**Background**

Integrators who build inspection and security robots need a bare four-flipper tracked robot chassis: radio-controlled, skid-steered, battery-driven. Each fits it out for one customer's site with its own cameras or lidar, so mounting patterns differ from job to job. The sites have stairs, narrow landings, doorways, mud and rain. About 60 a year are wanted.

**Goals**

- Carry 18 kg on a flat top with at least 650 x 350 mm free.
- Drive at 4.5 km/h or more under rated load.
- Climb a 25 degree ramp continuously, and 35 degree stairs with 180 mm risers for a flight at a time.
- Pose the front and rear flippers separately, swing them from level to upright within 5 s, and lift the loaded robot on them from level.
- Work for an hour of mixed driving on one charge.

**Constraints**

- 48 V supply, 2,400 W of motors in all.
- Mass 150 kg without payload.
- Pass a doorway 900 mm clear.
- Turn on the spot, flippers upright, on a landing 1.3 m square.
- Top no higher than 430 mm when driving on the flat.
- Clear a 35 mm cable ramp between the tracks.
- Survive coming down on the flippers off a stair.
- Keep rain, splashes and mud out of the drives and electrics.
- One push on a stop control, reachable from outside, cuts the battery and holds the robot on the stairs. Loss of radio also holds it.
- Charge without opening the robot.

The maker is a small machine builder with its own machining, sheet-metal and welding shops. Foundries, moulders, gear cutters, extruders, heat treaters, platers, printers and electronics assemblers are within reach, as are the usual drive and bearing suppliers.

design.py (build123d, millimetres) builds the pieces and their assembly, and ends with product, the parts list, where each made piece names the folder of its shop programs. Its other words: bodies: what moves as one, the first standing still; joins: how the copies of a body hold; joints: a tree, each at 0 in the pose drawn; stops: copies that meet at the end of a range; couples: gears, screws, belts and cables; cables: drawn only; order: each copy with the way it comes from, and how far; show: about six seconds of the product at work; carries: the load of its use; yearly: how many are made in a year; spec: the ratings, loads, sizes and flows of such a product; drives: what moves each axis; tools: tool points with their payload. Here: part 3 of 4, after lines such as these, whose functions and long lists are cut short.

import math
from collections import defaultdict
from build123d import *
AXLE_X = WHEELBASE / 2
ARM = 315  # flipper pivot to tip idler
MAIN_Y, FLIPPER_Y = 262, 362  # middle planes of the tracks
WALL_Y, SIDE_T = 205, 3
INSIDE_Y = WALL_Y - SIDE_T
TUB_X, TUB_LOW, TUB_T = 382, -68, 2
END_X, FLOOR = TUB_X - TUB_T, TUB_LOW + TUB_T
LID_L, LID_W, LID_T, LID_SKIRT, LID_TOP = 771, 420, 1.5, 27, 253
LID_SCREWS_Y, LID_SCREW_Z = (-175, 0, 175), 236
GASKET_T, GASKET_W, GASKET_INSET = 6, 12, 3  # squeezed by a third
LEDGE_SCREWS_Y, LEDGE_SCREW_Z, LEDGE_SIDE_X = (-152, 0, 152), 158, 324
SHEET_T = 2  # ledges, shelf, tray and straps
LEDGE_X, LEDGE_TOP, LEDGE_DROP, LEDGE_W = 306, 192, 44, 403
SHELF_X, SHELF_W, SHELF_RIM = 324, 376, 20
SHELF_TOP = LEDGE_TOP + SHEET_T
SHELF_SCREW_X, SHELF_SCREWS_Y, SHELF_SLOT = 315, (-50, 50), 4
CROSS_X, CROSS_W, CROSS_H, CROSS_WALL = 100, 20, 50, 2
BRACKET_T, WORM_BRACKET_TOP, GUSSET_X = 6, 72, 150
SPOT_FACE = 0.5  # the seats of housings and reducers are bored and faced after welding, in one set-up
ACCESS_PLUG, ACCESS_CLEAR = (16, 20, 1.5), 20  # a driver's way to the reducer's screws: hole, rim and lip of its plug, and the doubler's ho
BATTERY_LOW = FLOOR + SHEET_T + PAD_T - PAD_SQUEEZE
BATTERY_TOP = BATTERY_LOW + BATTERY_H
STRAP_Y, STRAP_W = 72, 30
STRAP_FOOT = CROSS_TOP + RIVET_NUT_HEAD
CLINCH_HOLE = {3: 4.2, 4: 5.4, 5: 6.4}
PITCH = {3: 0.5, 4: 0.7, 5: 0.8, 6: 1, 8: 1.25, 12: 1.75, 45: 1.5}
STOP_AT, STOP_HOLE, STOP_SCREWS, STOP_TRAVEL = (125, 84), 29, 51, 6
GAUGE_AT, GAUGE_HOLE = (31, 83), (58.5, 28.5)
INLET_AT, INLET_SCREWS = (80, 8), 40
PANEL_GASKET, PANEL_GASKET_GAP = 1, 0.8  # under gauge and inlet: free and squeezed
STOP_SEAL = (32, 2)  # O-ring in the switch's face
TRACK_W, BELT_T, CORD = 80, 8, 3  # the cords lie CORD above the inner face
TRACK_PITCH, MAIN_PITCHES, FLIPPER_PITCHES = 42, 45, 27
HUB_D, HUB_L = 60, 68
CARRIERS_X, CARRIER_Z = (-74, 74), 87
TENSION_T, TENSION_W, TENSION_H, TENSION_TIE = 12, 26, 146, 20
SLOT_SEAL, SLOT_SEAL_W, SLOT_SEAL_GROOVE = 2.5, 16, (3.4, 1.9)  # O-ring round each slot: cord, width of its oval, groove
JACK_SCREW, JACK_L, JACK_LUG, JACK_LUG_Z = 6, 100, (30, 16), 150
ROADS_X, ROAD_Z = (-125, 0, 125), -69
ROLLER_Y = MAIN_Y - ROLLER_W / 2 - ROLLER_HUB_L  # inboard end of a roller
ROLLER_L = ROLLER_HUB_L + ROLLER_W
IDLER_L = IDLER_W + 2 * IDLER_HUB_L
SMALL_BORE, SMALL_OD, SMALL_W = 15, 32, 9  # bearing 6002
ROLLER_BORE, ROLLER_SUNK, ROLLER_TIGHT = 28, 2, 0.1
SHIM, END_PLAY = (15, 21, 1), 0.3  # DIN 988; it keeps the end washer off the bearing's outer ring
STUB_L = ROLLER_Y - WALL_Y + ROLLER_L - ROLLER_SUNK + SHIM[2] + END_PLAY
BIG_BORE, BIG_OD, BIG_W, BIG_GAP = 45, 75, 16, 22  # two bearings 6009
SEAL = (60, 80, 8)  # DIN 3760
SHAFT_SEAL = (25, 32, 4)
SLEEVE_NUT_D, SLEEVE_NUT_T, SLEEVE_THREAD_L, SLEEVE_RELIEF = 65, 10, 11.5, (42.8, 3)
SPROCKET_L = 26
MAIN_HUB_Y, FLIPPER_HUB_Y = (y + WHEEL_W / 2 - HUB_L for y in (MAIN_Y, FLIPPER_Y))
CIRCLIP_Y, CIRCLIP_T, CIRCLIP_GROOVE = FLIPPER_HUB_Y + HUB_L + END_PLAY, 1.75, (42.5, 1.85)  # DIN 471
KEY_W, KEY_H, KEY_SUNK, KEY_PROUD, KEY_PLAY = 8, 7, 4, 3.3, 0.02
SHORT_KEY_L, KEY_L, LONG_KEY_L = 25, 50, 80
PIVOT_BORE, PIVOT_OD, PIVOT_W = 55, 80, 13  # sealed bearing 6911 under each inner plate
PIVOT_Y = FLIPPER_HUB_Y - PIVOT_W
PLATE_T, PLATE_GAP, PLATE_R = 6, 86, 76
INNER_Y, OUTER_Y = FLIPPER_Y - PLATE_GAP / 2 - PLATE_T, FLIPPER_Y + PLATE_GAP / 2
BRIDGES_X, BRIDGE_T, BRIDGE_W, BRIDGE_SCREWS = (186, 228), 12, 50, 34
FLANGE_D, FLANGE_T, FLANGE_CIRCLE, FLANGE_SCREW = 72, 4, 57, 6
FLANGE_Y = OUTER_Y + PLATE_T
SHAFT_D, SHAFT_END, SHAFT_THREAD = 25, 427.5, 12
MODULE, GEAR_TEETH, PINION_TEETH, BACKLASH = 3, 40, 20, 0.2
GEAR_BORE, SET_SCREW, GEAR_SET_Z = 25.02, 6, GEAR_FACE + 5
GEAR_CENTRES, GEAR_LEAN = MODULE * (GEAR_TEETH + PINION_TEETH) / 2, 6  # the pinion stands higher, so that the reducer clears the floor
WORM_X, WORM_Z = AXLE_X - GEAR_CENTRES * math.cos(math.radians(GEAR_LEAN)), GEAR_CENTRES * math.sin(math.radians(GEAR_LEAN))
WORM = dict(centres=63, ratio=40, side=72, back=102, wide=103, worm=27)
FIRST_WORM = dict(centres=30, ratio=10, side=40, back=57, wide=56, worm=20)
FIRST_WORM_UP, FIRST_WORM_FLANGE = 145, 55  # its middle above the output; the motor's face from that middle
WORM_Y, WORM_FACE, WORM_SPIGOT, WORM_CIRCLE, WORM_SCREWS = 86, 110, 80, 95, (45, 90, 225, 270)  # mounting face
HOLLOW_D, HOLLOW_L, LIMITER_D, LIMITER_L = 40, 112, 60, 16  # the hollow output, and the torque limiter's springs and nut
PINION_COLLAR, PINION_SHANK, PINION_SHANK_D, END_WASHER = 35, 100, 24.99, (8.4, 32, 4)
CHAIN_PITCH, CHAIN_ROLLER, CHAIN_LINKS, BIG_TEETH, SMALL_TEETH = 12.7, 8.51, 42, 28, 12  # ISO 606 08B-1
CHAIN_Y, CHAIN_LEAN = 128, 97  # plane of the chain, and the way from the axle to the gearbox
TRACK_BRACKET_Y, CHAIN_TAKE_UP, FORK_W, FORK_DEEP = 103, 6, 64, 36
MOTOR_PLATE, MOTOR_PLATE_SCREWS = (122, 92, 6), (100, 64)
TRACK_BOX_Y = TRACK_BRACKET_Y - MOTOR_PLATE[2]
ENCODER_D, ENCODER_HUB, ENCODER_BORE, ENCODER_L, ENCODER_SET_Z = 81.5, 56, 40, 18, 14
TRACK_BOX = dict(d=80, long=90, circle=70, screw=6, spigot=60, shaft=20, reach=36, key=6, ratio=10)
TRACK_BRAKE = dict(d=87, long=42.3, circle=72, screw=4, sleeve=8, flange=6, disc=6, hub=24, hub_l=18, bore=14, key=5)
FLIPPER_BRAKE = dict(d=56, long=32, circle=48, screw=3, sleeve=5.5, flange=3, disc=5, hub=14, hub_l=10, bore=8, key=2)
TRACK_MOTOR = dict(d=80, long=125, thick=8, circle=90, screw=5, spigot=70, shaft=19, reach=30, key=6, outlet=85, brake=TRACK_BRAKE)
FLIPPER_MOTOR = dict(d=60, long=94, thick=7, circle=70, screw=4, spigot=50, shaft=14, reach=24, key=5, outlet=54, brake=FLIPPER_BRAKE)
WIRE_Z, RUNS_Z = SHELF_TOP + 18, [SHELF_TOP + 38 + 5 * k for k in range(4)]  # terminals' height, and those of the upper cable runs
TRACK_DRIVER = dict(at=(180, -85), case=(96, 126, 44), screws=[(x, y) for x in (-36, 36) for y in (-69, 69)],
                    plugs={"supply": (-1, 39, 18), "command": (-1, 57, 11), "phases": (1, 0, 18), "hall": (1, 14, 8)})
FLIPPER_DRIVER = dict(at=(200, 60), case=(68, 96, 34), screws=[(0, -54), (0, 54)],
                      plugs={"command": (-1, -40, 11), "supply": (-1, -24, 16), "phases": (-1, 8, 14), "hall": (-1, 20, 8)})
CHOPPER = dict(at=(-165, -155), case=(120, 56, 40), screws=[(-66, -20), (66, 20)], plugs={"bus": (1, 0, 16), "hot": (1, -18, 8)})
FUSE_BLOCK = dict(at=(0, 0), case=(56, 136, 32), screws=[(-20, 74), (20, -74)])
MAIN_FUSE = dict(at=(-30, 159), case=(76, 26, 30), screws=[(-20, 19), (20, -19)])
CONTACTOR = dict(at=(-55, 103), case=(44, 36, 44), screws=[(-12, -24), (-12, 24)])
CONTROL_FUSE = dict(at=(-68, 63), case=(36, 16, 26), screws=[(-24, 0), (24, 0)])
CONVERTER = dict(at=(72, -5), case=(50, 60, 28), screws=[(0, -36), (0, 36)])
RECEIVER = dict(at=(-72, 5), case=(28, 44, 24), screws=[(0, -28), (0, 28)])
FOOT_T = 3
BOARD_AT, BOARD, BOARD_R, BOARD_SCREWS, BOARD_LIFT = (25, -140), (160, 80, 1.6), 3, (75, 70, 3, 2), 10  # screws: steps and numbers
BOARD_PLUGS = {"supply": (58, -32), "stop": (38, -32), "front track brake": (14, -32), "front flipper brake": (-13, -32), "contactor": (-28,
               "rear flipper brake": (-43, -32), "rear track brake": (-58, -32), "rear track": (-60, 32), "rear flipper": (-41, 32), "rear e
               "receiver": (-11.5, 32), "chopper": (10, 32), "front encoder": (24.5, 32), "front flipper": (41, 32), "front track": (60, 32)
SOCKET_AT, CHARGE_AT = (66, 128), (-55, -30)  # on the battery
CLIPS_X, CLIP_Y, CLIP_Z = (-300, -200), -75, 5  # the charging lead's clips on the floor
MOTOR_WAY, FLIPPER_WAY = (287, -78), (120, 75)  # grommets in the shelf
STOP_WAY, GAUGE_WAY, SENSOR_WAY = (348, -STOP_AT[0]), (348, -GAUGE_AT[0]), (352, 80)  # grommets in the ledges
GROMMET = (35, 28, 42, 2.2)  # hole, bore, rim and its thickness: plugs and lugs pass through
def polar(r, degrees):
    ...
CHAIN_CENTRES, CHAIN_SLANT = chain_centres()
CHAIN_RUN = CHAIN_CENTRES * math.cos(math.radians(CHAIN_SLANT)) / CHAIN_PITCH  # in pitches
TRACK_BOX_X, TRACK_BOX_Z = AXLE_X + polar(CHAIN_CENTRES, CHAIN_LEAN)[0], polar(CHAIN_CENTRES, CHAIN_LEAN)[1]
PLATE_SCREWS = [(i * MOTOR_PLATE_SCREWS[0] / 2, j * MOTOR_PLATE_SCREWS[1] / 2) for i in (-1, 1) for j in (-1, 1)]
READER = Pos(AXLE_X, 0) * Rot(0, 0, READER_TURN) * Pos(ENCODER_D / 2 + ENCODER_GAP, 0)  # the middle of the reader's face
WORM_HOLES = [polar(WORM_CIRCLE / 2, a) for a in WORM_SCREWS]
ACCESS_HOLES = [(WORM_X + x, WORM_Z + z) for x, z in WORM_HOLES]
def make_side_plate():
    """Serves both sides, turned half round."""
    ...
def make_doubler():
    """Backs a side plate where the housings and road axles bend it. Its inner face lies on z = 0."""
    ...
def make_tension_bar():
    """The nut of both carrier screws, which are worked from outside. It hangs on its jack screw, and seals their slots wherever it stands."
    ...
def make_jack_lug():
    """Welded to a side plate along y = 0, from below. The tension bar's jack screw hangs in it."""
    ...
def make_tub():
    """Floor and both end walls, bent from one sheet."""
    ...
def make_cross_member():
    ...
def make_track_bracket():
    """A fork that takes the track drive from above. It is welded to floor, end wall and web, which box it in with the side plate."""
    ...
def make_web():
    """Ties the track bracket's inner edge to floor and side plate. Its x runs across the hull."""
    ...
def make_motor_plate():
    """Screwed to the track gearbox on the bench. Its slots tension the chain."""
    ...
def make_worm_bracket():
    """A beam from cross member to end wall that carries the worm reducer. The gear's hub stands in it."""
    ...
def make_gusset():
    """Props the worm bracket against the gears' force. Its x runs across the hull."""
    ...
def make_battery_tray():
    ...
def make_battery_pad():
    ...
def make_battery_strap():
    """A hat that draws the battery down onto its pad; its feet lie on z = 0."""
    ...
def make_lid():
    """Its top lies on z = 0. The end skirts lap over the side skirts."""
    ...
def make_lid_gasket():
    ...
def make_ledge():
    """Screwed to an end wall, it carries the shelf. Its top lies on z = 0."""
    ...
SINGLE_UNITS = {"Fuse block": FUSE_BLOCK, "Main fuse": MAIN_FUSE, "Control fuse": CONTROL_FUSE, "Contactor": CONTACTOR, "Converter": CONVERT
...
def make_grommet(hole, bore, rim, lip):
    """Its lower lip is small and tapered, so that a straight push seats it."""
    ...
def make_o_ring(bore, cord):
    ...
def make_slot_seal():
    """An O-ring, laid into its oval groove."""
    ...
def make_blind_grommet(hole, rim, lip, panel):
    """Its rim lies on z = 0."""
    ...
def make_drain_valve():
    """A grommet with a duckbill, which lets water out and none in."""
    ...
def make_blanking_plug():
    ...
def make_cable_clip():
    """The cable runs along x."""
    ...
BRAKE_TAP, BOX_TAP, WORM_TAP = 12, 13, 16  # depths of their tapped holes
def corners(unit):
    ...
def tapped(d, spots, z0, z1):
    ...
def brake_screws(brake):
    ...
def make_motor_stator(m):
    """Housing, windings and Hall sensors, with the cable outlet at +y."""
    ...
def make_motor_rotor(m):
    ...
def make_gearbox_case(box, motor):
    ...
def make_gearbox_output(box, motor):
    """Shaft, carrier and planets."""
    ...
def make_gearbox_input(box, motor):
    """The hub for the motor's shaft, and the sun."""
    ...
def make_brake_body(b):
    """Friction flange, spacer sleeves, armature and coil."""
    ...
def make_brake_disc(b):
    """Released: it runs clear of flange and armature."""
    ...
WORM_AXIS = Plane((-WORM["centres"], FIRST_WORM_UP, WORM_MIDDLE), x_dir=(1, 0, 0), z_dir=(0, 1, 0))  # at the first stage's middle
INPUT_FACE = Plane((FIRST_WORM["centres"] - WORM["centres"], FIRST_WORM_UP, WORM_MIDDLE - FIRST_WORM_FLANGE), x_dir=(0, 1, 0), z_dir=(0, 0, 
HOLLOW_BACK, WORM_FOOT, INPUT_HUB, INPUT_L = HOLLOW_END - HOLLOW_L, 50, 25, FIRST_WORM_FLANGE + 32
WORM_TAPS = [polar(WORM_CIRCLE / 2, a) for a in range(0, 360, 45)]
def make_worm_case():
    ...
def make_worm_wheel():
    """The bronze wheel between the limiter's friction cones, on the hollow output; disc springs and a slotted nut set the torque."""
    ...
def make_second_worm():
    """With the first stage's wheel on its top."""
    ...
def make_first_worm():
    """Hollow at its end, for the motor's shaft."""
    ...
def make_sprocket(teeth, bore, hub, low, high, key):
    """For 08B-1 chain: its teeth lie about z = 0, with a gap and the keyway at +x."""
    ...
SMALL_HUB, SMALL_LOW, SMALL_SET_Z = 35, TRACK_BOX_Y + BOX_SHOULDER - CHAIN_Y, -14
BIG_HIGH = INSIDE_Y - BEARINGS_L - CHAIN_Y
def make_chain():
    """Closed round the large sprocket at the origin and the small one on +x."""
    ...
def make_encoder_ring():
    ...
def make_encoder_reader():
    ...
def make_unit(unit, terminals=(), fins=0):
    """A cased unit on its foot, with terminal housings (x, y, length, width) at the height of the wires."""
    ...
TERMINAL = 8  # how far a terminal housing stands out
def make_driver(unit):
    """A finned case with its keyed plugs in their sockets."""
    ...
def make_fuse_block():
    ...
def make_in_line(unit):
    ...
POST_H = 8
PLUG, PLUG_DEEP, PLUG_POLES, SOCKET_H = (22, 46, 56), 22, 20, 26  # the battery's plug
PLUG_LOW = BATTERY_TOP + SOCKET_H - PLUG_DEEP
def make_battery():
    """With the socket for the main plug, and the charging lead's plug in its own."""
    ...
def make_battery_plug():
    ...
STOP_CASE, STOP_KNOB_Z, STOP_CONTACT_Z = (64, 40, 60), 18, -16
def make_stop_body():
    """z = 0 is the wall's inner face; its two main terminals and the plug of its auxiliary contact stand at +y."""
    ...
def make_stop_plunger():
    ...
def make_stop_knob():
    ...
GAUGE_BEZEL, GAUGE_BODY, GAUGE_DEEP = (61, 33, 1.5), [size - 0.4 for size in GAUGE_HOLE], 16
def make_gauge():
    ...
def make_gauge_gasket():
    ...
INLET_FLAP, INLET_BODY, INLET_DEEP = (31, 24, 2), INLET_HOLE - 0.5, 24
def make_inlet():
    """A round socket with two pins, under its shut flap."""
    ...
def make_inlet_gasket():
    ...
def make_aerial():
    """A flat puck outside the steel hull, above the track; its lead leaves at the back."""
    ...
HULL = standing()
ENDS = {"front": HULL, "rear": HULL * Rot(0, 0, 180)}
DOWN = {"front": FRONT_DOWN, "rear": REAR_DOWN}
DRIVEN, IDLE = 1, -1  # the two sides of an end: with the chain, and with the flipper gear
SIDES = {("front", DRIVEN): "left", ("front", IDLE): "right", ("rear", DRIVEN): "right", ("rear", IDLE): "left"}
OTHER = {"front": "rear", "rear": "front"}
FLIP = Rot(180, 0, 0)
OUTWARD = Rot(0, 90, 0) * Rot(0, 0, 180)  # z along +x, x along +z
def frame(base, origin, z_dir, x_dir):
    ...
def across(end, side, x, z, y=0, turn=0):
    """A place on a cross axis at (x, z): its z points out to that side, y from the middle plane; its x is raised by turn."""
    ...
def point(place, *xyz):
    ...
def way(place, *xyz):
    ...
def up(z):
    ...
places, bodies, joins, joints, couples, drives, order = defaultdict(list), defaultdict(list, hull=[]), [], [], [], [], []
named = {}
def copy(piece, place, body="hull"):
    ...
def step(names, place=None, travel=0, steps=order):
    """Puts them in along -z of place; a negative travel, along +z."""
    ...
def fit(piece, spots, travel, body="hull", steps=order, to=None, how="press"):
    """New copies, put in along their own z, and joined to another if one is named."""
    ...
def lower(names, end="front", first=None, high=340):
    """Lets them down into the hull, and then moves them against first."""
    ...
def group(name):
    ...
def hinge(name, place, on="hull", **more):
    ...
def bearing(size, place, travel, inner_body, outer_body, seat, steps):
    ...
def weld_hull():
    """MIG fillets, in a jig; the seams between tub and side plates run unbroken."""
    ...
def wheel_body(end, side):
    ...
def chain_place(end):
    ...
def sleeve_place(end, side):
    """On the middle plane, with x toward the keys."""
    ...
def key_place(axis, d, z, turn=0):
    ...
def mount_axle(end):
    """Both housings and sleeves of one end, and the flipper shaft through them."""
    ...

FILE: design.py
def mount_motor(name, at, motor, body, brake_screw, steps):
    """Screws a motor to the reducer's input at that place, and its brake to its back."""
    back, brake = at * up(-motor["long"]), motor["brake"]
    stator, rotor = step([copy(f"{name} motor stator", at), copy(f"{name} motor rotor", at, body)], at, -motor["reach"] - 5, steps)
    fit(f"{name} motor screw", [at * Pos(x, y, -motor["thick"]) * FLIP for x, y in corners(motor)], motor["long"] + 20, steps=steps)
    step([copy(f"{name} brake body", back * Rot(0, 180, 0)), copy(f"{name} brake disc", back * FLIP, body)], at, -30, steps)
    fit(brake_screw, [back * Pos(x, y, -brake["long"]) * FLIP for x, y in brake_screws(brake)], 55, steps=steps)
    hinge(body, at * up(-motor["long"] / 2))
    return [stator, rotor]


def mount_flipper_drive(end):
    flippers, wheel_axis, worm_axis, rotor = (f"{end} {name}" for name in ("flippers", "worm wheel", "worm", "flipper rotor"))
    at, ratio = across(end, IDLE, WORM_X, WORM_Z, WORM_Y), GEAR_TEETH / PINION_TEETH
    turned = at * Rot(0, 0, (DOWN[end] - GEAR_LEAN) * ratio - GEAR_LEAN + 180 / PINION_TEETH)
    worm_at, motor_at = at * WORM_AXIS.location, at * INPUT_FACE.location
    steps = group(f"{end} pinion")
    pinion = fit("Flipper pinion", turned, 0, wheel_axis, steps)
    fit("Long key", key_place(turned, SHAFT_D, PINION_KEY_Z), 10, wheel_axis, steps)
    steps = group(f"{end} flipper drive")
    _, wheel, second, first = step([copy("Worm reducer case", at), copy("Worm reducer wheel", turned, wheel_axis),
                                    copy("Worm reducer second worm", worm_at, worm_axis), copy("Worm reducer first worm", motor_at, rotor)], steps=steps)
    step(f"@{end} pinion", at, PINION_SHANK + 5, steps)
    tail = turned * up(HOLLOW_BACK - LIMITER_L) * FLIP
    fit("End washer", tail, 5, wheel_axis, steps)
    fit("Screw M8x45", tail * up(END_WASHER[2]), 50, wheel_axis, steps)
    motor = mount_motor("Flipper", motor_at, FLIPPER_MOTOR, rotor, "Screw M3x40", steps)
    lower(f"@{end} flipper drive", end, (0, PINION_END + 1.5, 0))
    fit("Screw M8x20", [at * Pos(x, y, BRACKET_T - SPOT_FACE) for x, y in WORM_HOLES], WALL_Y - WORM_Y + 20)  # straight through the side plate
    fit("Access plug", [across(end, IDLE, x, z, WALL_Y) for x, z in ACCESS_HOLES], 8, to=named[end, "plate"], how="snap")
    hinge(wheel_axis, at)
    hinge(worm_axis, worm_at)
    couples.extend([{"follows": wheel_axis, "drive": flippers, "ratio": -ratio, "between": [pinion, named[end, "gear"]]},
                    {"follows": worm_axis, "drive": wheel_axis, "ratio": WORM["ratio"], "between": [second, wheel], "unit": True},
                    {"follows": rotor, "drive": worm_axis, "ratio": FIRST_WORM["ratio"], "between": [first, second], "unit": True}])
    # 1.27 N m x 400 x 2 at an efficiency of 0.4; the loaded robot on level flippers asks 290 N m. The limiter slips at 2 x 250 N m, under
    # the motor or under a blow, and the encoder on the shaft keeps the angle. The brake alone, with no friction in the worms, holds 800 N m.
    drives.append({"joint": flippers, "by": motor, "rated": 400, "peak": 500, "speed": 22.5, "brake": True})


def mount_track_drive(end):
    track, side = wheel_body(end, DRIVEN), SIDES[end, DRIVEN]
    output, rotor = f"{side} gearbox", f"{side} track rotor"
    at = across(end, DRIVEN, TRACK_BOX_X, TRACK_BOX_Z, TRACK_BOX_Y, 180)
    small_at = chain_place(end) * Pos(CHAIN_CENTRES, 0) * Rot(0, 0, 90 - CHAIN_SLANT - (math.ceil(CHAIN_RUN) - CHAIN_RUN) * 360 / SMALL_TEETH)
    steps = group(f"{side} track drive")
    _, shaft, sun = step([copy("Track gearbox case", at), copy("Track gearbox output", small_at * up(TRACK_BOX_Y - CHAIN_Y), output),
                          copy("Track gearbox input", at, rotor)], steps=steps)
    motor = mount_motor("Track", at * up(-TRACK_BOX["long"]), TRACK_MOTOR, rotor, "Screw M4x50", steps)
    fit("Motor plate", at, TRACK_BOX["reach"] + 5, steps=steps)
    fit("Screw M6x16", [at * Pos(x, y, MOTOR_PLATE[2]) for x, y in corners(TRACK_BOX)], 50, steps=steps)
    small = fit("Motor sprocket", small_at, 35, output, steps)
    fit("Set screw M6", small_at * Rot(0, 0, 90) * Pos(TRACK_BOX["shaft"] / 2 + 10, 0, SMALL_SET_Z) * OUTWARD, 15, output, steps)
    lower(f"@{side} track drive", high=220)
    slots = [at * Pos(x, y) * FLIP for x, y in PLATE_SCREWS]
    fit("Washer M8", slots, 5)
    fit("Screw M8x16", [slot * up(WASHER_T) for slot in slots], 20)
    order.append({"put": [chain := copy("Chain", chain_place(end))], "in_place": "opened"})
    hinge(output, at)
    couples.extend([{"follows": output, "drive": track, "between": [small, named[end, "sprocket"]], "belt": chain},
                    {"follows": rotor, "drive": output, "ratio": TRACK_BOX["ratio"], "between": [sun, shaft], "unit": True}])
    # 2.55 N m x 10 x 28 / 12 at 0.92; with the full load a slope of 30 degrees asks 50 N m before the track's losses, and the brake holds 140.
    # On 16 pitches of 42, 3000 rpm under the rated load is 5.2 km/h, and 3900 rpm without load is 6.7 km/h.
    drives.append({"joint": track, "by": motor, "rated": 54, "peak": 110, "speed": 1000, "brake": True})


def key_wheel(end, side, piece, key, hub_y):
    """Lays the wheel's key in its sleeve, and returns the wheel's place."""
    at = sleeve_place(end, side)
    fit(piece, key_place(at, BIG_BORE, key[0]), 10, wheel_body(end, side))
    return at * up(hub_y)


def loop_track(piece, place, body, steps):
    """A track is endless: it is looped round its wheels, which stand on the pegs of a carrier plate, and goes on with them."""
    steps.append({"put": [belt := copy(piece, place, body)], "in_place": "wound"})
    return belt


def mount_main_track(end):
    """The track on this end's idle side, with its wheels and rollers."""
    side, at = SIDES[end, IDLE], across(end, IDLE, 0, 0, MAIN_Y)
    hubs = {wheel_body(*corner): key_wheel(*corner, "Long key", MAIN_KEY, MAIN_HUB_Y) for corner in ((OTHER[end], DRIVEN), (end, IDLE))}
    bar, steps = across(end, IDLE, 0, CARRIER_Z, INSIDE_Y - TENSION_T), group(f"{side} tension bar")
    fit("Tension bar", bar, 0, steps=steps)
    fit("Slot seal", [bar * Pos(x, 0, TENSION_T - SLOT_SEAL_GROOVE[1] + SLOT_SEAL / 2) for x in CARRIERS_X], 5, steps=steps)
    lower(f"@{side} tension bar", end, (0, JACK_LUG[1] + 4, 0))
    fit("Jack screw", ENDS[end] * Pos(0, TENSION_T / 2 - INSIDE_Y, JACK_LUG_Z + BRACKET_T), 200)
    carriers, roads = ([across(end, IDLE, x, z, WALL_Y) for x in xs] for xs, z in ((CARRIERS_X, CARRIER_Z), (ROADS_X, ROAD_Z)))
    rollers = {}
    for k, wall in enumerate(carriers + roads):
        spot = wall * up(ROLLER_Y - WALL_Y)
        steps = group(body := hinge(f"{side} roller {k + 1}", spot * up(ROLLER_L / 2)))
        rollers[body] = fit("Roller", spot, 0, body, steps)
        for z, push in ((0, -12), (ROLLER_L - ROLLER_SUNK - SMALL_W, 12)):
            bearing(6002, spot * up(z), push, "hull", body, rollers[body], steps)
        if k < len(carriers):
            fit("Carrier axle", wall, -STUB_L, steps=steps)
    steps = group(f"{side} running gear")
    driven, idle = (fit("Track wheel", hub, k * HUB_L, body, steps) for k, (body, hub) in enumerate(hubs.items()))
    for body in rollers:
        step("@" + body, at, STUB_L + 10, steps)
    belt = loop_track("Main track", at, "hull", steps)
    step(f"@{side} running gear", at, SHAFT_END - WALL_Y + 5)
    fit("Shim", [wall * up(STUB_L - END_PLAY - SHIM[2]) for wall in carriers + roads], 5)
    fit("Roller washer", [wall * up(STUB_L) for wall in carriers + roads], 5)
    fit("Carrier screw", [wall * up(STUB_L + 1.5) for wall in carriers], 105)
    fit("Roller screw", [wall * up(STUB_L + 1.5) for wall in roads], 20)
    for body, piece in {wheel_body(end, IDLE): idle, **rollers}.items():
        couples.append({"follows": body, "drive": f"{side} track", "between": [piece, driven], "belt": belt})


def mount_flipper(end, side):
    body, wheels = f"{end} flippers", wheel_body(end, side)
    arm, at = across(end, side, AXLE_X, 0, 0, -DOWN[end]), sleeve_place(end, side)
    name = f"{end} {SIDES[end, side]}"
    steps, pivot = group(f"{name} inner plate"), arm * up(PIVOT_Y)
    plate_hub = fit("Plate hub", pivot, 0, body, steps)
    ring = bearing(6911, pivot, 25, wheels, body, plate_hub, steps)
    fit("Bore circlip", pivot * up(PIVOT_W), 10, body, steps)
    fit("Journal", at * up(MAIN_HUB_Y + HUB_L), -25, wheels, steps, ring)
    fit("Inner plate", arm * up(INNER_Y), -35, body, steps)
    fit("Screw M5x16", [arm * Pos(x, y, INNER_Y) * FLIP for x, y in PLATE_HUB_HOLES], 40, body, steps)
    bolts = [Pos(x, way_ * BRIDGE_SCREWS / 2) for x in BRIDGES_X for way_ in (-1, 1)]
    fit("Bridge", [arm * Pos(x, 0, INNER_Y + PLATE_T) for x in BRIDGES_X], 5, body, steps)
    fit("Screw M6x20", [arm * bolt * up(INNER_Y) * FLIP for bolt in bolts], 25, body, steps)
    tip = arm * Pos(ARM, 0, INNER_Y + PLATE_T)
    fit("Tip axle", tip, 5, body, steps)
    fit("Washer M8", tip * up(-PLATE_T) * FLIP, 5, body, steps)
    fit("Tip bolt", tip * up(-PLATE_T - WASHER_T) * FLIP, 30, body, steps)
    step(f"@{name} inner plate", arm, 140)
    hub = key_wheel(end, side, "Key", FLIPPER_KEY, FLIPPER_HUB_Y)
    steps = group(idling := hinge(f"{name} idler", tip * up(PLATE_GAP / 2), body))
    idler = fit("Tip idler", tip * up(TIP_COLLAR), 0, idling, steps)
    for z, push in ((0, -12), (IDLER_L - SMALL_W, 12)):
        bearing(6002, tip * up(TIP_COLLAR + z), push, body, idling, idler, steps)
    steps = group(f"{name} running gear")
    wheel = fit("Track wheel", hub, 0, wheels, steps)
    step("@" + idling, tip, PLATE_GAP, steps)
    belt = loop_track("Flipper track", across(end, IDLE, AXLE_X, 0, -side * FLIPPER_Y, -DOWN[end]), body, steps)
    step(f"@{name} running gear", arm, SHAFT_END - INNER_Y)
    fit("Circlip", at * up(CIRCLIP_Y), 40, wheels)
    fit("Tip spacer", tip * up(TIP_L), 8, body)
    fit("Outer plate", arm * up(OUTER_Y), 30, body)
    fit("Spring washer", [arm * bolt * up(FLANGE_Y) for bolt in bolts], 5, body)
    fit("Bolt M6x20", [arm * bolt * up(FLANGE_Y + SPRING_WASHER_T) for bolt in bolts], 25, body)
    fit("Hub flange", arm * up(FLANGE_Y), 32, body)
    screws = [arm * Pos(*polar(FLANGE_CIRCLE / 2, 90 * k), FLANGE_Y + FLANGE_T) for k in range(4)]
    fit("Wide washer", screws, 5, body)
    fit("Spring washer", [screw * up(WASHER_T) for screw in screws], 5, body)
    fit("Screw M6x16", [screw * up(WASHER_T + SPRING_WASHER_T) for screw in screws], 20, body)
    fit("Shaft washer", arm * up(FLANGE_Y + FLANGE_T), 15, body)
    fit("Thin nut M12", arm * up(FLANGE_Y + FLANGE_T + 3), 12, body)
    fit("Washer M8", tip * up(PLATE_GAP + PLATE_T), 5, body)
    fit("Tip bolt", tip * up(PLATE_GAP + PLATE_T + WASHER_T), 30, body)
    couples.append({"follows": idling, "drive": wheels, "between": [idler, wheel], "belt": belt})


def on_rear_wall(y, z, x=TUB_X):
    return frame(HULL, (-x, y, z), (-1, 0, 0), (0, -1, 0))

def mount_panel():
    at, steps = on_rear_wall(*STOP_AT, END_X), group("stop switch")
    _, plunger = step([copy("Stop switch body", at), copy("Stop switch plunger", at, "stop button")], steps=steps)
    fit("Stop switch seal", at * up(-STOP_SEAL[1] / 4), 30, steps=steps)
    lower("@stop switch", first=(STOP_KNOB_Z + 8, 0, 0), high=200)
    fit("Screw M4x10", [at * Pos(side * STOP_SCREWS / 2, 0, TUB_T) for side in (-1, 1)], 14)
    fit("Stop switch knob", at, 15, "stop button")
    joints.append({"name": "stop button", "type": "slide", "on": "hull", "moves": "stop button", "at": point(at, 0, 0, 0), "axis": way(at, 0, 0, -1),
                   "range": [0, STOP_TRAVEL], "holds_by": [plunger, "Stop switch body-1"]})
    at = on_rear_wall(*GAUGE_AT, TUB_X + PANEL_GASKET_GAP)
    gauge, _ = step([copy("Battery gauge", at), copy("Gauge gasket", at)], at, 20)
    joins.append([gauge, "Tub-1", "snap"])


def mount_inlet():
    at = on_rear_wall(*INLET_AT, TUB_X + PANEL_GASKET_GAP)
    step([copy("Charging inlet", at), copy("Inlet gasket", at)], at, INLET_DEEP + 3)
    fit("Inlet screw", [at * Pos(side * INLET_SCREWS / 2, 0, 3) for side in (-1, 1)], 14)
    fit("Nut M3", [at * Pos(side * INLET_SCREWS / 2, 0, -PANEL_GASKET_GAP - TUB_T) * FLIP for side in (-1, 1)], 6)
    fit("Aerial", across("rear", IDLE, LEDGE_SIDE_X, LEDGE_SCREW_Z, WALL_Y), 10, to=named["rear", "plate"], how="glue")


def mount_battery():
    fit("Battery pad", HULL * up(FLOOR + SHEET_T), 320, to="Battery tray-1", how="glue")
    fit("Battery", HULL * up(BATTERY_LOW), 320)
    fit("Battery strap", [HULL * Pos(0, y, STRAP_FOOT) for y in (-STRAP_Y, STRAP_Y)], 270)
    fit("Screw M6x20", [HULL * Pos(x, y, STRAP_FOOT + SHEET_T) for x in (-CROSS_X, CROSS_X) for y in (-STRAP_Y, STRAP_Y)], 290)


def mount_shelf():
    for end, base in ENDS.items():
        steps = group(f"{end} ledge")
        ledge = fit("Ledge", base * up(LEDGE_TOP), 0, steps=steps)
        walls = [frame(base, (TUB_X, y, LEDGE_SCREW_Z), (1, 0, 0), (0, 1, 0)) for y in LEDGE_SCREWS_Y]
        fit("Clinch nut M5", [wall * up(-TUB_T - SHEET_T) * FLIP for wall in walls], 5, steps=steps, to=ledge)
        fit("Clinch nut M5", [base * Pos(SHELF_SCREW_X, y, LEDGE_TOP - SHEET_T) * FLIP for y in SHELF_SCREWS_Y], 5, steps=steps, to=ledge)
        if end == "front":
            for side in (1, -1):
                fit("Clinch nut M5", across(end, side, LEDGE_SIDE_X, LEDGE_SCREW_Z, LEDGE_W / 2 - SHEET_T) * FLIP, 5, steps=steps, to=ledge)
        ways = [GAUGE_WAY, SENSOR_WAY] + [STOP_WAY] * (end == "rear")
        fit("Grommet", [base * Pos(*spot, LEDGE_TOP) for spot in ways], 10, steps=steps, to=ledge, how="snap")
        lower(f"@{end} ledge", high=110)
        fit("Screw M5x10", walls, 14)
    for side in (1, -1):
        fit("Screw M5x10", across("front", side, LEDGE_SIDE_X, LEDGE_SCREW_Z, WALL_Y), 14)
    steps, top = group("shelf"), HULL * up(SHELF_TOP)
    shelf = fit("Shelf", HULL * up(LEDGE_TOP), 0, steps=steps)
    fit("Clinch nut M4", [top * Pos(x, y, -SHEET_T) * FLIP for x, y in UNIT_SCREWS], 5, steps=steps, to=shelf)
    fit("Standoff", [top * Pos(x, y, -SHEET_T) for x, y in BOARD_POSTS], -12, steps=steps, to=shelf)
    fit("Grommet", [top * Pos(*spot) for spot in SHELF_WAYS], 10, steps=steps, to=shelf, how="snap")
    for piece, unit in (("Track driver", TRACK_DRIVER), ("Flipper driver", FLIPPER_DRIVER)):
        fit(piece, [base * Pos(*unit["at"], SHELF_TOP) for base in ENDS.values()], 30, steps=steps)
    for piece, unit in SINGLE_UNITS.items():
        fit(piece, top * Pos(*unit["at"]), 50, steps=steps)
    fit("Screw M4x8", [top * Pos(x, y, FOOT_T) for x, y in UNIT_SCREWS], 55, steps=steps)
    fit("Control board", HULL * Pos(*BOARD_AT, LEDGE_TOP + BOARD_LIFT), 40, steps=steps)
    fit("Screw M3x6", [HULL * Pos(x, y, LEDGE_TOP + BOARD_LIFT + BOARD[2]) for x, y in BOARD_POSTS], 45, steps=steps)
    lower("@shelf", high=90)
    fit("Screw M5x10", [top * Pos(*spot) for spot in SHELF_SCREWS], 90)
    fit("Battery plug", HULL * Pos(*SOCKET_AT, PLUG_LOW), 125, to="Battery-1")  # last in and first out, so that the harness is dead while it is worked on


def close_lid():
    walls = [[frame(base, (TUB_X, y, LID_SCREW_Z), (1, 0, 0), (0, 1, 0)) for y in LID_SCREWS_Y] for base in ENDS.values()]
    for wall in walls:
        fit("Closed rivet nut", wall, 26, to="Tub-1", how="crimp")
    steps = group("lid")
    lid = fit("Lid", HULL * up(LID_TOP), 0, steps=steps)
    fit("Lid gasket", HULL * up(LID_TOP - LID_T - GASKET_T), -30, steps=steps, to=lid, how="glue")
    lower("@lid", high=35)
    for wall in walls:
        skirt = [spot * up(LID_L / 2 - TUB_X) for spot in wall]
        fit("Wide washer", skirt, 5)
        fit("Spring washer", [spot * up(WASHER_T) for spot in skirt], 5)
        fit("Lid screw", [spot * up(WASHER_T + SPRING_WASHER_T) for spot in skirt], 30)


weld_hull()
mount_inlet()
for end in ENDS:
    mount_axle(end)
mount_panel()
for end in ENDS:
    mount_flipper_drive(end)
    mount_track_drive(end)
for end in ENDS:
    mount_main_track(end)
for end, side in SIDES:
    mount_flipper(end, side)
mount_battery()
mount_shelf()
close_lid()


# ================================================================ wiring
def wire(d, colour, corners, base=HULL):
    """A cable along straight runs between those corners, bent at a little over three diameters."""
    path, through = [Vector(*corner) for corner in corners], []
    ways = [(b - a).normalized() for a, b in zip(path, path[1:])]
    marks = [(path[0], ways[0])]
    for corner, before, after in zip(path[1:], ways, ways[1:]):
        back = 3.1 * d * math.tan(math.radians(before.get_angle(after)) / 2)
        marks += [(corner - before * back, before), (corner + after * back, after)]
    for spot, heading in marks + [(path[-1], ways[-1])]:
        if not through or math.dist(through[-1][1], point(base, *spot)) > 0.2:
            through.append(["hull", point(base, *spot), way(base, *heading)])
    return {"d": d, "finish": f"{colour} plastic", "through": through}


def over(start, stop, high, *between):
    """Corners of a cable that rises from one terminal, crosses at that height and drops to the other."""
    return [start, *[(x, y, high) for x, y, *_ in (start, *between, stop)], stop]


def plug(name, along=0):
    return BOARD_AT[0] + BOARD_PLUGS[name][0] + along, BOARD_AT[1] + BOARD_PLUGS[name][1], LEDGE_TOP + BOARD_LIFT + BOARD[2]


def on_top(unit, x, y):
    return unit["at"][0] + x, unit["at"][1] + y, SHELF_TOP + unit["case"][2]


def in_line(unit, side):
    return unit["at"][0] + side * (unit["case"][0] / 2 + TERMINAL), unit["at"][1], WIRE_Z


def socket(unit, name, out=0, along=0):
    """Where a lead leaves one of a unit's plugs, or a corner further out."""
    side, y, _ = unit["plugs"][name]
    return in_line(unit, side)[0] + side * out, unit["at"][1] + y + along, WIRE_Z


BLOCK_X, BLOCK_Y = (size / 2 + TERMINAL for size in FUSE_BLOCK["case"][:2])
STOP_TOP = STOP_AT[1] + STOP_CASE[1] / 2 + POST_H


def power_leads():
    z, (low, middle, _, _) = WIRE_Z, RUNS_Z
    (x, y), top, stop_x = SOCKET_AT, PLUG_LOW + PLUG[2], -STOP_WAY[0]
    plus, minus, to_stop, from_stop = y + PLUG_POLES / 2, y - PLUG_POLES / 2, STOP_AT[0] + 9, STOP_AT[0] - 9
    fuse_y, relay_y, lane = MAIN_FUSE["at"][1], CONTACTOR["at"][1], SHELF_W / 2 - 11
    charge_z, floor_z = BATTERY_TOP + POST_H, FLOOR + CLIP_Z
    return [
        wire(7, "red", [(x, plus, top), (x, plus, z), (x - 28, fuse_y, z), in_line(MAIN_FUSE, 1)]),
        wire(7, "red", [in_line(MAIN_FUSE, -1), (-88, fuse_y, z), (-110, lane, z), (-305, lane, z), (stop_x, to_stop, z), (stop_x, to_stop, STOP_TOP)]),
        wire(7, "red", [(stop_x, from_stop, STOP_TOP), (stop_x, from_stop, z), (-312, from_stop, z), (-262, lane - 10, z), (-112, lane - 10, z), (-112, relay_y, z), in_line(CONTACTOR, -1)]),
        wire(7, "red", [in_line(CONTACTOR, 1), (0, relay_y, z), (0, BLOCK_Y, z)]),
        wire(7, "black", [(x, minus, top), (x, minus, z), (x, 54, z), (BLOCK_X, 54, z)]),
        *[wire(4, colour, [(-BLOCK_X, -50 + k, z), (-70 - k, -50 + k, z), socket(CHOPPER, "bus", 27 - k, k), socket(CHOPPER, "bus", 0, k)])
          for colour, k in (("red", 4), ("black", -4))],
        wire(2.5, "red", over((in_line(CONTACTOR, -1)[0] + 4, relay_y, z + 7), on_top(CONTROL_FUSE, -12, 0), low)),
        wire(2.5, "red", over(on_top(CONTROL_FUSE, 12, 0), on_top(CONVERTER, -10, 20), low)),
        wire(2.5, "black", over(on_top(FUSE_BLOCK, 10, 5), on_top(CONVERTER, -10, 10), middle)),
        *[wire(2.5, colour, over(on_top(CONVERTER, k, -20), plug("supply", k), low)) for colour, k in (("red", 2), ("black", -2))],
        wire(6, "black", [(INLET_DEEP - TUB_X - PANEL_GASKET_GAP, *INLET_AT), (-338, *INLET_AT), (-338, CLIP_Y, INLET_AT[1]), (-338, CLIP_Y, floor_z), (-135, CLIP_Y, floor_z),
                          (-135, CHARGE_AT[1], floor_z), (-135, CHARGE_AT[1], charge_z + 22), (*CHARGE_AT, charge_z + 22), (*CHARGE_AT, charge_z)]),
    ]


def signal_leads():
    low, middle, high, top = RUNS_Z
    (stop_x, stop_y), (gauge_x, gauge_y) = (-STOP_WAY[0], STOP_AT[0]), (-GAUGE_WAY[0] - 5, GAUGE_AT[0])
    contact_x, aerial_z = -END_X - STOP_CONTACT_Z, LEDGE_SCREW_Z
    return [
        wire(3, "grey", [(contact_x, stop_y, STOP_TOP), (contact_x, stop_y, STOP_TOP + 20), *over((stop_x - 8, stop_y, STOP_TOP + 45), plug("stop"), top, (-120, 140), (100, 60), (100, -150))]),
        wire(3, "grey", over(on_top(CONTACTOR, 0, -8), plug("contactor"), top + 1, (25, -60), (25, -140))),
        wire(3, "grey", [socket(CHOPPER, "hot"), *over(socket(CHOPPER, "hot", 17), plug("chopper"), low)]),
        *[wire(1.5, colour, over(plug("receiver", x), on_top(RECEIVER, x, -14), low)) for colour, x in (("black", -2.5), ("red", 0), ("white", 2.5))],
        wire(3, "black", [(-LEDGE_SIDE_X, WALL_Y, aerial_z), (-LEDGE_SIDE_X, WALL_Y - 20, aerial_z), (stop_x + 9, WALL_Y - 40, aerial_z),
                          *over((stop_x + 9, stop_y, aerial_z), on_top(RECEIVER, 0, 12), high)]),
        wire(3, "grey", [(GAUGE_DEEP - TUB_X - PANEL_GASKET_GAP, *GAUGE_AT), *over((gauge_x, *GAUGE_AT), on_top(FUSE_BLOCK, -10, -25), top, (-240, -5))]),
    ]


def drive_leads(end):
    """Supply, motor, brake, encoder and command leads of one end's two drives."""
    base, turned, z, (low, middle, high, top) = ENDS[end], 1 if end == "front" else -1, WIRE_Z, RUNS_Z
    outlet_z, motor_x, motor_z = TRACK_BOX_Z + TRACK_MOTOR["d"] / 2 + 6, WORM_X + INPUT_FACE.origin.X, WORM_Z + FIRST_WORM_UP
    track_brake_y = TRACK_BOX_Y - TRACK_BOX["long"] - TRACK_MOTOR["long"] - 26
    flipper_brake_y = FLIPPER_MOTOR["long"] + 20 - WORM_Y - INPUT_FACE.origin.Z
    lines = []
    for unit, d in ((TRACK_DRIVER, 5), (FLIPPER_DRIVER, 4)):
        for colour, k in (("red", 4), ("black", -4)):
            lines.append(wire(d, colour, [(BLOCK_X, socket(unit, "supply", 0, k)[1], z), socket(unit, "supply", 0, k)], base))
    for name, colour, track_d, flipper_d in (("phases", "orange", 9, 7), ("hall", "grey", 5, 5)):
        y = socket(TRACK_DRIVER, name)[1]
        lines.append(wire(track_d, colour, [(MOTOR_WAY[0], y, outlet_z), (MOTOR_WAY[0], y, z), socket(TRACK_DRIVER, name)], base))
        x, y = FLIPPER_WAY[0], socket(FLIPPER_DRIVER, name)[1]
        lines.append(wire(flipper_d, colour, [(motor_x - FLIPPER_MOTOR["d"] / 2 - 6, y, motor_z), (x, y, motor_z), (x, y, z), socket(FLIPPER_DRIVER, name)], base))

    def to_board(d, name, height, corners, *between):
        corners = [(turned * x, turned * y, level) for x, y, level in corners]
        lines.append(wire(d, "grey", corners[:-1] + over(corners[-1], plug(f"{end} {name}"), height, *between)))

    lane, gland = GAUGE_WAY[0] - 8, [(READER * Pos(out, 0)).position for out in (29, 42)]
    to_board(3, "track brake", high, [(TRACK_BOX_X + TRACK_BRAKE["d"] / 2, track_brake_y, TRACK_BOX_Z), (lane, track_brake_y, TRACK_BOX_Z), (lane, GAUGE_WAY[1], TRACK_BOX_Z)])
    lane = FLIPPER_WAY[0] - 9
    to_board(3, "flipper brake", middle, [(motor_x - FLIPPER_BRAKE["d"] / 2, flipper_brake_y, motor_z), (lane, flipper_brake_y, motor_z), (lane, FLIPPER_WAY[1], motor_z)])
    to_board(4.5, "encoder", top, [*[(p.X, TRACK_BRACKET_Y - 5, p.Y) for p in gland], (gland[1].X, TRACK_BRACKET_Y - 5, 85), (*SENSOR_WAY, 150)], (turned * 20, -85))
    to_board(4, "track", middle, [socket(TRACK_DRIVER, "command", out) for out in (0, 16)])
    to_board(4, "flipper", high, [socket(FLIPPER_DRIVER, "command", out) for out in (0, 18)])
    return lines


def copies(piece, shape):
    return [place * shape for place in places[piece]]


if __name__ == "__main__":
    assembly = Compound(children=[
        *copies("Tub", make_tub()),  # Tub
        *copies("Side plate", make_side_plate()),  # Side plate
        *copies("Cross member", make_cross_member()),  # Cross member
        *copies("Track bracket", make_track_bracket()),  # Track bracket
        *copies("Worm bracket", make_worm_bracket()),  # Worm bracket
        *copies("Battery tray", make_battery_tray()),  # Battery tray
        *copies("Road axle", make_road_axle()),  # Road axle
        *copies("Lid", make_lid()),  # Lid
        *copies("Lid gasket", make_lid_gasket()),  # Lid gasket
        *copies("Ledge", make_ledge()),  # Ledge
        *copies("Shelf", make_shelf()),  # Shelf
        *copies("Battery strap", make_battery_strap()),  # Battery strap
        *copies("Battery pad", make_battery_pad()),  # Battery pad
        *copies("Control board", make_control_board()),  # Control board
        *copies("Bearing housing", make_bearing_housing()),  # Bearing housing
        *copies("Bearing spacer", make_bearing_spacer()),  # Bearing spacer
        *copies("Driven sleeve", make_driven_sleeve()),  # Driven sleeve
        *copies("Idle sleeve", make_idle_sleeve()),  # Idle sleeve
        *copies("Journal", make_journal()),  # Journal
        *copies("Track wheel", make_track_wheel()),  # Track wheel
        *copies("Main track", make_main_track()),  # Main track
        *copies("Flipper track", make_flipper_track()),  # Flipper track
        *copies("Roller", make_roller()),  # Roller
        *copies("Carrier axle", make_carrier_axle()),  # Carrier axle
        *copies("Flipper shaft", make_flipper_shaft()),  # Flipper shaft
        *copies("Flipper gear", make_flipper_gear()),  # Flipper gear
        *copies("Flipper pinion", make_flipper_pinion()),  # Flipper pinion
        *copies("Inner plate", make_inner_plate()),  # Inner plate
        *copies("Outer plate", make_outer_plate()),  # Outer plate
        *copies("Plate hub", make_plate_hub()),  # Plate hub
        *copies("Bridge", make_bridge()),  # Bridge
        *copies("Hub flange", make_hub_flange()),  # Hub flange
        *copies("Tip axle", make_tip_axle()),  # Tip axle
        *copies("Tip spacer", make_tip_spacer()),  # Tip spacer
        *copies("Tip idler", make_tip_idler()),  # Tip idler
        *copies("Doubler", make_doubler()),  # Doubler
        *copies("Gusset", make_gusset()),  # Gusset
        *copies("Web", make_web()),  # Web
        *copies("Jack lug", make_jack_lug()),  # Jack lug
        *copies("Motor plate", make_motor_plate()),  # Motor plate
        *copies("Tension bar", make_tension_bar()),  # Tension bar
        *copies("Encoder bush", make_encoder_bush()),  # Encoder bush
        *copies("Track motor stator", make_motor_stator(TRACK_MOTOR)),  # Track motor stator
        *copies("Track motor rotor", make_motor_rotor(TRACK_MOTOR)),  # Track motor rotor
        *copies("Track gearbox case", make_gearbox_case(TRACK_BOX, TRACK_MOTOR)),  # Track gearbox case
        *copies("Track gearbox output", make_gearbox_output(TRACK_BOX, TRACK_MOTOR)),  # Track gearbox output
        *copies("Track gearbox input", make_gearbox_input(TRACK_BOX, TRACK_MOTOR)),  # Track gearbox input
        *copies("Flipper motor stator", make_motor_stator(FLIPPER_MOTOR)),  # Flipper motor stator
        *copies("Flipper motor rotor", make_motor_rotor(FLIPPER_MOTOR)),  # Flipper motor rotor
        *copies("Track brake body", make_brake_body(TRACK_BRAKE)),  # Track brake body
        *copies("Track brake disc", make_brake_disc(TRACK_BRAKE)),  # Track brake disc
        *copies("Flipper brake body", make_brake_body(FLIPPER_BRAKE)),  # Flipper brake body
        *copies("Flipper brake disc", make_brake_disc(FLIPPER_BRAKE)),  # Flipper brake disc
        *copies("Motor sprocket", make_sprocket(SMALL_TEETH, TRACK_BOX["shaft"] + 0.02, SMALL_HUB, SMALL_LOW, 4, (TRACK_BOX["key"], 2.8))),  # Motor sprocket
        *copies("Sleeve sprocket", make_sprocket(BIG_TEETH, BIG_BORE + 0.03, HUB_D, BIG_HIGH - SPROCKET_L, BIG_HIGH, (KEY_W, KEY_PROUD))),  # Sleeve sprocket
        *copies("Chain", make_chain()),  # Chain
        *copies("Worm reducer case", make_worm_case()),  # Worm reducer case
        *copies("Worm reducer wheel", make_worm_wheel()),  # Worm reducer wheel
        *copies("Worm reducer second worm", make_second_worm()),  # Worm reducer second worm
        *copies("Worm reducer first worm", make_first_worm()),  # Worm reducer first worm
        *copies("Encoder ring", make_encoder_ring()),  # Encoder ring
        *copies("Encoder reader", make_encoder_reader()),  # Encoder reader
        *copies("Bearing 6009 inner ring", make_bearing_inner(BIG_BORE, BIG_OD, BIG_W)),  # Bearing 6009 inner ring
        *copies("Bearing 6009 outer ring", make_bearing_outer(BIG_BORE, BIG_OD, BIG_W)),  # Bearing 6009 outer ring
        *copies("Bearing 6911 inner ring", make_bearing_inner(PIVOT_BORE, PIVOT_OD, PIVOT_W)),  # Bearing 6911 inner ring
        *copies("Bearing 6911 outer ring", make_bearing_outer(PIVOT_BORE, PIVOT_OD, PIVOT_W)),  # Bearing 6911 outer ring
        *copies("Bearing 6002 inner ring", make_bearing_inner(SMALL_BORE, SMALL_OD, SMALL_W)),  # Bearing 6002 inner ring
        *copies("Bearing 6002 outer ring", make_bearing_outer(SMALL_BORE, SMALL_OD, SMALL_W)),  # Bearing 6002 outer ring
        *copies("Needle bearing cup", make_needle_cup()),  # Needle bearing cup
        *copies("Needle bearing cage", make_needle_cage()),  # Needle bearing cage
        *copies("Sleeve seal", make_lip_seal(*SEAL)),  # Sleeve seal
        *copies("Shaft seal", make_lip_seal(*SHAFT_SEAL)),  # Shaft seal
        *copies("Sleeve nut", make_sleeve_nut()),  # Sleeve nut
        *copies("Slot seal", make_slot_seal()),  # Slot seal
        *copies("Circlip", make_circlip()),  # Circlip
        *copies("Bore circlip", make_bore_circlip()),  # Bore circlip
        *copies("Long key", make_key(LONG_KEY_L)),  # Long key
        *copies("Key", make_key(KEY_L)),  # Key
        *copies("Short key", make_key(SHORT_KEY_L)),  # Short key
        *copies("Battery", make_battery()),  # Battery
        *copies("Battery plug", make_battery_plug()),  # Battery plug
        *copies("Main fuse", make_in_line(MAIN_FUSE)),  # Main fuse
        *copies("Control fuse", make_unit(CONTROL_FUSE)),  # Control fuse
        *copies("Contactor", make_in_line(CONTACTOR)),  # Contactor
        *copies("Fuse block", make_fuse_block()),  # Fuse block
        *copies("Converter", make_unit(CONVERTER)),  # Converter
        *copies("Track driver", make_driver(TRACK_DRIVER)),  # Track driver
        *copies("Flipper driver", make_driver(FLIPPER_DRIVER)),  # Flipper driver
        *copies("Braking chopper", make_driver(CHOPPER)),  # Braking chopper
        *copies("Receiver", make_unit(RECEIVER)),  # Receiver
        *copies("Aerial", make_aerial()),  # Aerial
        *copies("Stop switch body", make_stop_body()),  # Stop switch body
        *copies("Stop switch plunger", make_stop_plunger()),  # Stop switch plunger
        *copies("Stop switch knob", make_stop_knob()),  # Stop switch knob
        *copies("Stop switch seal", make_o_ring(*STOP_SEAL)),  # Stop switch seal
        *copies("Battery gauge", make_gauge()),  # Battery gauge
        *copies("Gauge gasket", make_gauge_gasket()),  # Gauge gasket
        *copies("Charging inlet", make_inlet()),  # Charging inlet
        *copies("Inlet gasket", make_inlet_gasket()),  # Inlet gasket
        *copies("Grommet", make_grommet(*GROMMET)),  # Grommet
        *copies("Access plug", make_blind_grommet(*ACCESS_PLUG, SIDE_T)),  # Access plug
        *copies("Drain valve", make_drain_valve()),  # Drain valve
        *copies("Blanking plug", make_blanking_plug()),  # Blanking plug
        *copies("Cable clip", make_cable_clip()),  # Cable clip
        *copies("Shim", make_ring(*SHIM)),  # Shim
        *copies("Wide washer", make_ring(6.4, 14, WASHER_T)),  # Wide washer
        *copies("Spring washer", make_spring_washer()),  # Spring washer
        *copies("End washer", make_ring(*END_WASHER)),  # End washer
        *copies("Rivet nut", make_rivet_nut()),  # Rivet nut
        *copies("Closed rivet nut", make_closed_rivet_nut()),  # Closed rivet nut
        *copies("Shaft washer", make_ring(13, 24, 3)),  # Shaft washer
        *copies("Roller washer", make_ring(8.4, 30, 1.5)),  # Roller washer
        *copies("Housing screw", make_cap_screw(6, 20)),  # Housing screw
        *copies("Carrier screw", make_cap_screw(8, 100)),  # Carrier screw
        *copies("Jack screw", make_cap_screw(JACK_SCREW, JACK_L)),  # Jack screw
        *copies("Lid screw", make_cap_screw(6, 25)),  # Lid screw
        *copies("Roller screw", make_cap_screw(8, 16)),  # Roller screw
        *copies("Track motor screw", make_cap_screw(5, 20)),  # Track motor screw
        *copies("Flipper motor screw", make_cap_screw(4, 16)),  # Flipper motor screw
        *copies("Screw M3x12", make_cap_screw(3, 12)),  # Screw M3x12
        *copies("Screw M3x40", make_cap_screw(3, 40)),  # Screw M3x40
        *copies("Screw M4x10", make_cap_screw(4, 10)),  # Screw M4x10
        *copies("Screw M4x50", make_cap_screw(4, 50)),  # Screw M4x50
        *copies("Screw M5x10", make_cap_screw(5, 10)),  # Screw M5x10
        *copies("Screw M5x16", make_cap_screw(5, 16)),  # Screw M5x16
        *copies("Screw M6x16", make_cap_screw(6, 16)),  # Screw M6x16
        *copies("Screw M6x20", make_cap_screw(6, 20)),  # Screw M6x20
        *copies("Screw M8x16", make_cap_screw(8, 16)),  # Screw M8x16
        *copies("Screw M8x20", make_cap_screw(8, 20)),  # Screw M8x20
        *copies("Screw M8x45", make_cap_screw(8, 45)),  # Screw M8x45
        *copies("Screw M3x6", make_pan_screw(3, 6)),  # Screw M3x6
        *copies("Screw M4x8", make_pan_screw(4, 8)),  # Screw M4x8
        *copies("Inlet screw", make_countersunk_screw(3, 10)),  # Inlet screw
        *copies("Set screw M4", make_set_screw(4, 16)),  # Set screw M4
        *copies("Set screw M6", make_set_screw(6, 10)),  # Set screw M6
        *copies("Bolt M6x20", make_hex_bolt(6, 20)),  # Bolt M6x20
        *copies("Tip bolt", make_hex_bolt(8, 25)),  # Tip bolt
        *copies("Nut M3", make_nut(3, 2.4)),  # Nut M3
        *copies("Thin nut M12", make_nut(12, 6)),  # Thin nut M12
        *copies("Washer M8", make_ring(8.4, 16, WASHER_T)),  # Washer M8
        *copies("Clinch nut M4", make_clinch_nut(4)),  # Clinch nut M4
        *copies("Clinch nut M5", make_clinch_nut(5)),  # Clinch nut M5
        *copies("Standoff", make_ring(3, CLINCH_HOLE[3], BOARD_LIFT)),  # Standoff
    ])

RED, BLACK, ZINC, BRIGHT = "#ee3b38 paint", "black paint", "zinc steel", "stainless steel"


def made(folder, material, finish, **more):
    return {"folder": folder, "material": material, "finish": finish, **more}


def bought(name, material, finish, grams, **more):
    return {"bought": name, "material": material, "finish": finish, "grams": grams, **more}


def thread(d, start, stop, male=False):
    return {"male": male, "d": d, "pitch": PITCH[d], "from": list(start), "to": list(stop)}


def motor_pieces(name, sold_as, motor, stator_grams, rotor_grams):
    holes = tapped(motor["brake"]["screw"], brake_screws(motor["brake"]), -motor["long"], BRAKE_TAP - motor["long"])
    return {f"{name} motor stator": bought(sold_as, "aluminium, steel and copper", BLACK, stator_grams, threads=holes),
            f"{name} motor rotor": bought(sold_as, "steel and magnets", "bright steel", rotor_grams)}


def track_piece(pitches, grams):
    name = f"endless rubber track on aramid cords, {TRACK_W} wide, {pitches} pitches of {TRACK_PITCH}, with centre drive lugs"
    return bought(name, "rubber NR", "#26282c rubber", grams)


STEEL, PLATE_STEEL, ALLOY_STEEL = "mild steel S235", "structural steel S355", "alloy steel 42CrMo4"  # 42CrMo4 as sold, at about 30 HRC
ALUMINIUM, SHEET_ALUMINIUM = "aluminium 6061-T6", "aluminium 5052-H32"
TRACK_MOTOR_NAME = "brushless motor 48 V 800 W, 2.55 N m at 3000 rpm, 3900 rpm without load, 80 frame, with Hall sensors and rear shaft end"
FLIPPER_MOTOR_NAME = "brushless motor 48 V 400 W, 1.27 N m at 3000 rpm, 60 frame, with Hall sensors and rear shaft end"
TRACK_BOX_NAME = "planetary gearbox 80, 10:1, 50 N m"
WORM_NAME = "double worm gear reducer size 30/63, 400:1, 230 N m rated, 350 momentary, with torque limiter set to 250 N m, face mounted"
TRACK_BRAKE_NAME = "spring-applied holding brake, frame 87 with strong springs, 6 N m, 24 V 20 W, bore 14, with friction flange"
FLIPPER_BRAKE_NAME = "spring-applied holding brake, frame 56 with strong springs, 1 N m, 24 V 9 W, bore 8, with friction flange"
STOP_NAME = "emergency stop and battery disconnect switch 125 A 80 V DC, with normally closed auxiliary contact 24 V 5 A, push to latch off, pull to release"
GAUGE_NAME = "battery gauge 48 V, 61 x 33, snap-in, IP65 front, with its gasket"
INLET_NAME = "keyed two-pole DC charging socket 60 V 10 A with flap, IP65, screwed, with its gasket"
PIVOT_BEARING = "sealed ball bearing 6911-2RS, 55 x 80 x 13"
SMALL_BEARING = "sealed ball bearing 6002-2RS, 15 x 32 x 9"
ENCODER_NAME = "magnetic encoder ring and reader 81, bore 40, absolute 14 bit, wide-gap type: gap 0.5 to 1.5, side offset to 1.5"
BIG_BEARING, NEEDLE_NAME = "sealed ball bearing 6009-2RS, 45 x 75 x 16", "needle bearing HK2520, 25 x 32 x 20"

product = {
    "name": "Four-flipper tracked robot chassis",
    "yearly": 60,
    "pieces": {
        "Tub": made("tub", STEEL, RED),
        "Side plate": made("side_plate", PLATE_STEEL, RED),
        "Doubler": made("doubler", PLATE_STEEL, RED),
        "Cross member": made("cross_member", STEEL, RED),
        "Track bracket": made("track_bracket", PLATE_STEEL, RED),
        "Worm bracket": made("worm_bracket", PLATE_STEEL, RED),
        "Gusset": made("gusset", PLATE_STEEL, RED),
        "Web": made("web", STEEL, RED),
        "Jack lug": made("jack_lug", PLATE_STEEL, RED),
        "Motor plate": made("motor_plate", ALUMINIUM, "aluminium"),
        "Battery tray": made("battery_tray", STEEL, RED),
        "Road axle": made("road_axle", ALLOY_STEEL, RED),
        "Lid": made("lid", "steel DC01", RED),
        "Lid gasket": made("lid_gasket", "foam", "black foam"),
        "Ledge": made("ledge", SHEET_ALUMINIUM, "aluminium"),
        "Shelf": made("shelf", SHEET_ALUMINIUM, "aluminium"),
        "Battery strap": made("battery_strap", STEEL, ZINC),
        "Battery pad": made("battery_pad", "foam", "black foam"),
        "Control board": made("control_board", "FR4", "green"),
        "Bearing housing": made("bearing_housing", ALUMINIUM, "aluminium"),
        "Bearing spacer": made("bearing_spacer", STEEL, "blackened steel"),
        "Driven sleeve": made("driven_sleeve", "steel C45", ZINC),
        "Idle sleeve": made("idle_sleeve", "steel C45", ZINC),
        "Journal": made("journal", "steel C45", BLACK),
        "Track wheel": made("track_wheel", "aluminium A356", BLACK),
        "Roller": made("roller", "acetal (POM)", "black plastic"),
        "Carrier axle": made("carrier_axle", "steel C45", ZINC),
        "Tension bar": made("tension_bar", ALUMINIUM, "aluminium"),
        "Flipper shaft": made("flipper_shaft", ALLOY_STEEL, ZINC),
        "Encoder bush": made("encoder_bush", ALUMINIUM, "aluminium"),
        "Flipper gear": made("flipper_gear", ALLOY_STEEL, "blackened steel"),
        "Flipper pinion": made("flipper_pinion", ALLOY_STEEL, "blackened steel"),
        "Inner plate": made("inner_plate", PLATE_STEEL, RED),
        "Outer plate": made("outer_plate", PLATE_STEEL, RED),
        "Plate hub": made("plate_hub", ALUMINIUM, "black anodised aluminium"),
        "Bridge": made("bridge", ALUMINIUM, RED),
        "Hub flange": made("hub_flange", ALLOY_STEEL, BLACK),
        "Tip axle": made("tip_axle", "steel C45", ZINC),
        "Tip spacer": made("tip_spacer", "steel C45", ZINC),
        "Tip idler": made("tip_idler", "acetal (POM)", "black plastic"),
        "Main track": track_piece(MAIN_PITCHES, 2640),
        "Flipper track": track_piece(FLIPPER_PITCHES, 1590),
        **motor_pieces("Track", TRACK_MOTOR_NAME, TRACK_MOTOR, 2200, 800),

        "Track gearbox case": bought(TRACK_BOX_NAME, "aluminium and steel", "bright steel", 1365, threads=tapped(TRACK_BOX["screw"], corners(TRACK_BOX), 0, -BOX_TAP)
                                     + tapped(TRACK_MOTOR["screw"], corners(TRACK_MOTOR), -TRACK_BOX["long"], BOX_TAP - TRACK_BOX["long"])),
        "Track gearbox output": bought(TRACK_BOX_NAME, "alloy steel", "bright steel", 567),
        "Track gearbox input": bought(TRACK_BOX_NAME, "alloy steel", "bright steel", 168),
        "Track brake body": bought(TRACK_BRAKE_NAME, STEEL, ZINC, 1083),
        "Track brake disc": bought(TRACK_BRAKE_NAME, "steel hub, aluminium disc with linings", "black", 80),
        "Motor sprocket": bought(f"sprocket 08B-1, {SMALL_TEETH} teeth, finished bore 20 with keyway 6", "steel C45", "steel", 177,
                                 threads=[thread(SET_SCREW, (0, SMALL_HUB / 2, SMALL_SET_Z), (0, TRACK_BOX["shaft"] / 2, SMALL_SET_Z))]),
        "Sleeve sprocket": bought(f"sprocket 08B-1, {BIG_TEETH} teeth, finished bore 45 with keyway 8", "steel C45", "steel", 620),
        "Chain": bought(f"roller chain 08B-1, simplex, {CHAIN_LINKS} pitches with connecting link", "steel", "grey steel", 373),
        **motor_pieces("Flipper", FLIPPER_MOTOR_NAME, FLIPPER_MOTOR, 950, 350),
        "Flipper brake body": bought(FLIPPER_BRAKE_NAME, STEEL, ZINC, 380),
        "Flipper brake disc": bought(FLIPPER_BRAKE_NAME, "steel hub, aluminium disc with linings", "black", 20),
        "Worm reducer case": bought(WORM_NAME, "aluminium A380", "#3f6fa8 paint", 4000, threads=tapped(8, WORM_TAPS, 0, -WORM_TAP) + [
            thread(FLIPPER_MOTOR["screw"], *[point(INPUT_FACE.location, x, y, deep) for deep in (0, BOX_TAP)]) for x, y in corners(FLIPPER_MOTOR)]),
        "Worm reducer wheel": bought(WORM_NAME, "bronze on steel", "bronze", 2550),
        "Worm reducer second worm": bought(WORM_NAME, "case-hardened steel and bronze", "bright steel", 950),
        "Worm reducer first worm": bought(WORM_NAME, "case-hardened steel", "bright steel", 200),
        "Encoder ring": bought(ENCODER_NAME, STEEL, "blackened steel", 384, threads=[
            thread(4, *[(*polar(d / 2, turn), ENCODER_SET_Z) for d in (ENCODER_HUB, ENCODER_BORE)]) for turn in ENCODER_SETS]),
        "Encoder reader": bought(ENCODER_NAME, "zinc die casting", "zinc", 32),
        "Bearing 6009 inner ring": bought(BIG_BEARING, "bearing steel 100Cr6", "bright steel", 85),
        "Bearing 6009 outer ring": bought(BIG_BEARING, "bearing steel 100Cr6", "bright steel", 160),
        "Bearing 6911 inner ring": bought(PIVOT_BEARING, "bearing steel 100Cr6", "bright steel", 70),
        "Bearing 6911 outer ring": bought(PIVOT_BEARING, "bearing steel 100Cr6", "bright steel", 115),
        "Bearing 6002 inner ring": bought(SMALL_BEARING, "bearing steel 100Cr6", "bright steel", 9),
        "Bearing 6002 outer ring": bought(SMALL_BEARING, "bearing steel 100Cr6", "bright steel", 21),
        "Needle bearing cup": bought(NEEDLE_NAME, "case-hardened sheet steel", "bright steel", 18),
        "Needle bearing cage": bought(NEEDLE_NAME, "bearing steel 100Cr6", "bright steel", 15),
        "Sleeve seal": bought("radial shaft seal 60 x 80 x 8, NBR", "rubber", "black rubber", 39),
        "Shaft seal": bought("radial shaft seal 25 x 32 x 4, NBR", "rubber", "black rubber", 2),
        "Slot seal": bought("O-ring 90 x 2.5, NBR", "rubber NBR", "black rubber", 1.7),
        "Sleeve nut": bought("self-locking shaft nut M45x1.5 with a locking screw, 65 x 10", "steel", ZINC, 120, threads=[thread(45, (0, 0, 0), (0, 0, SLEEVE_NUT_T))]),
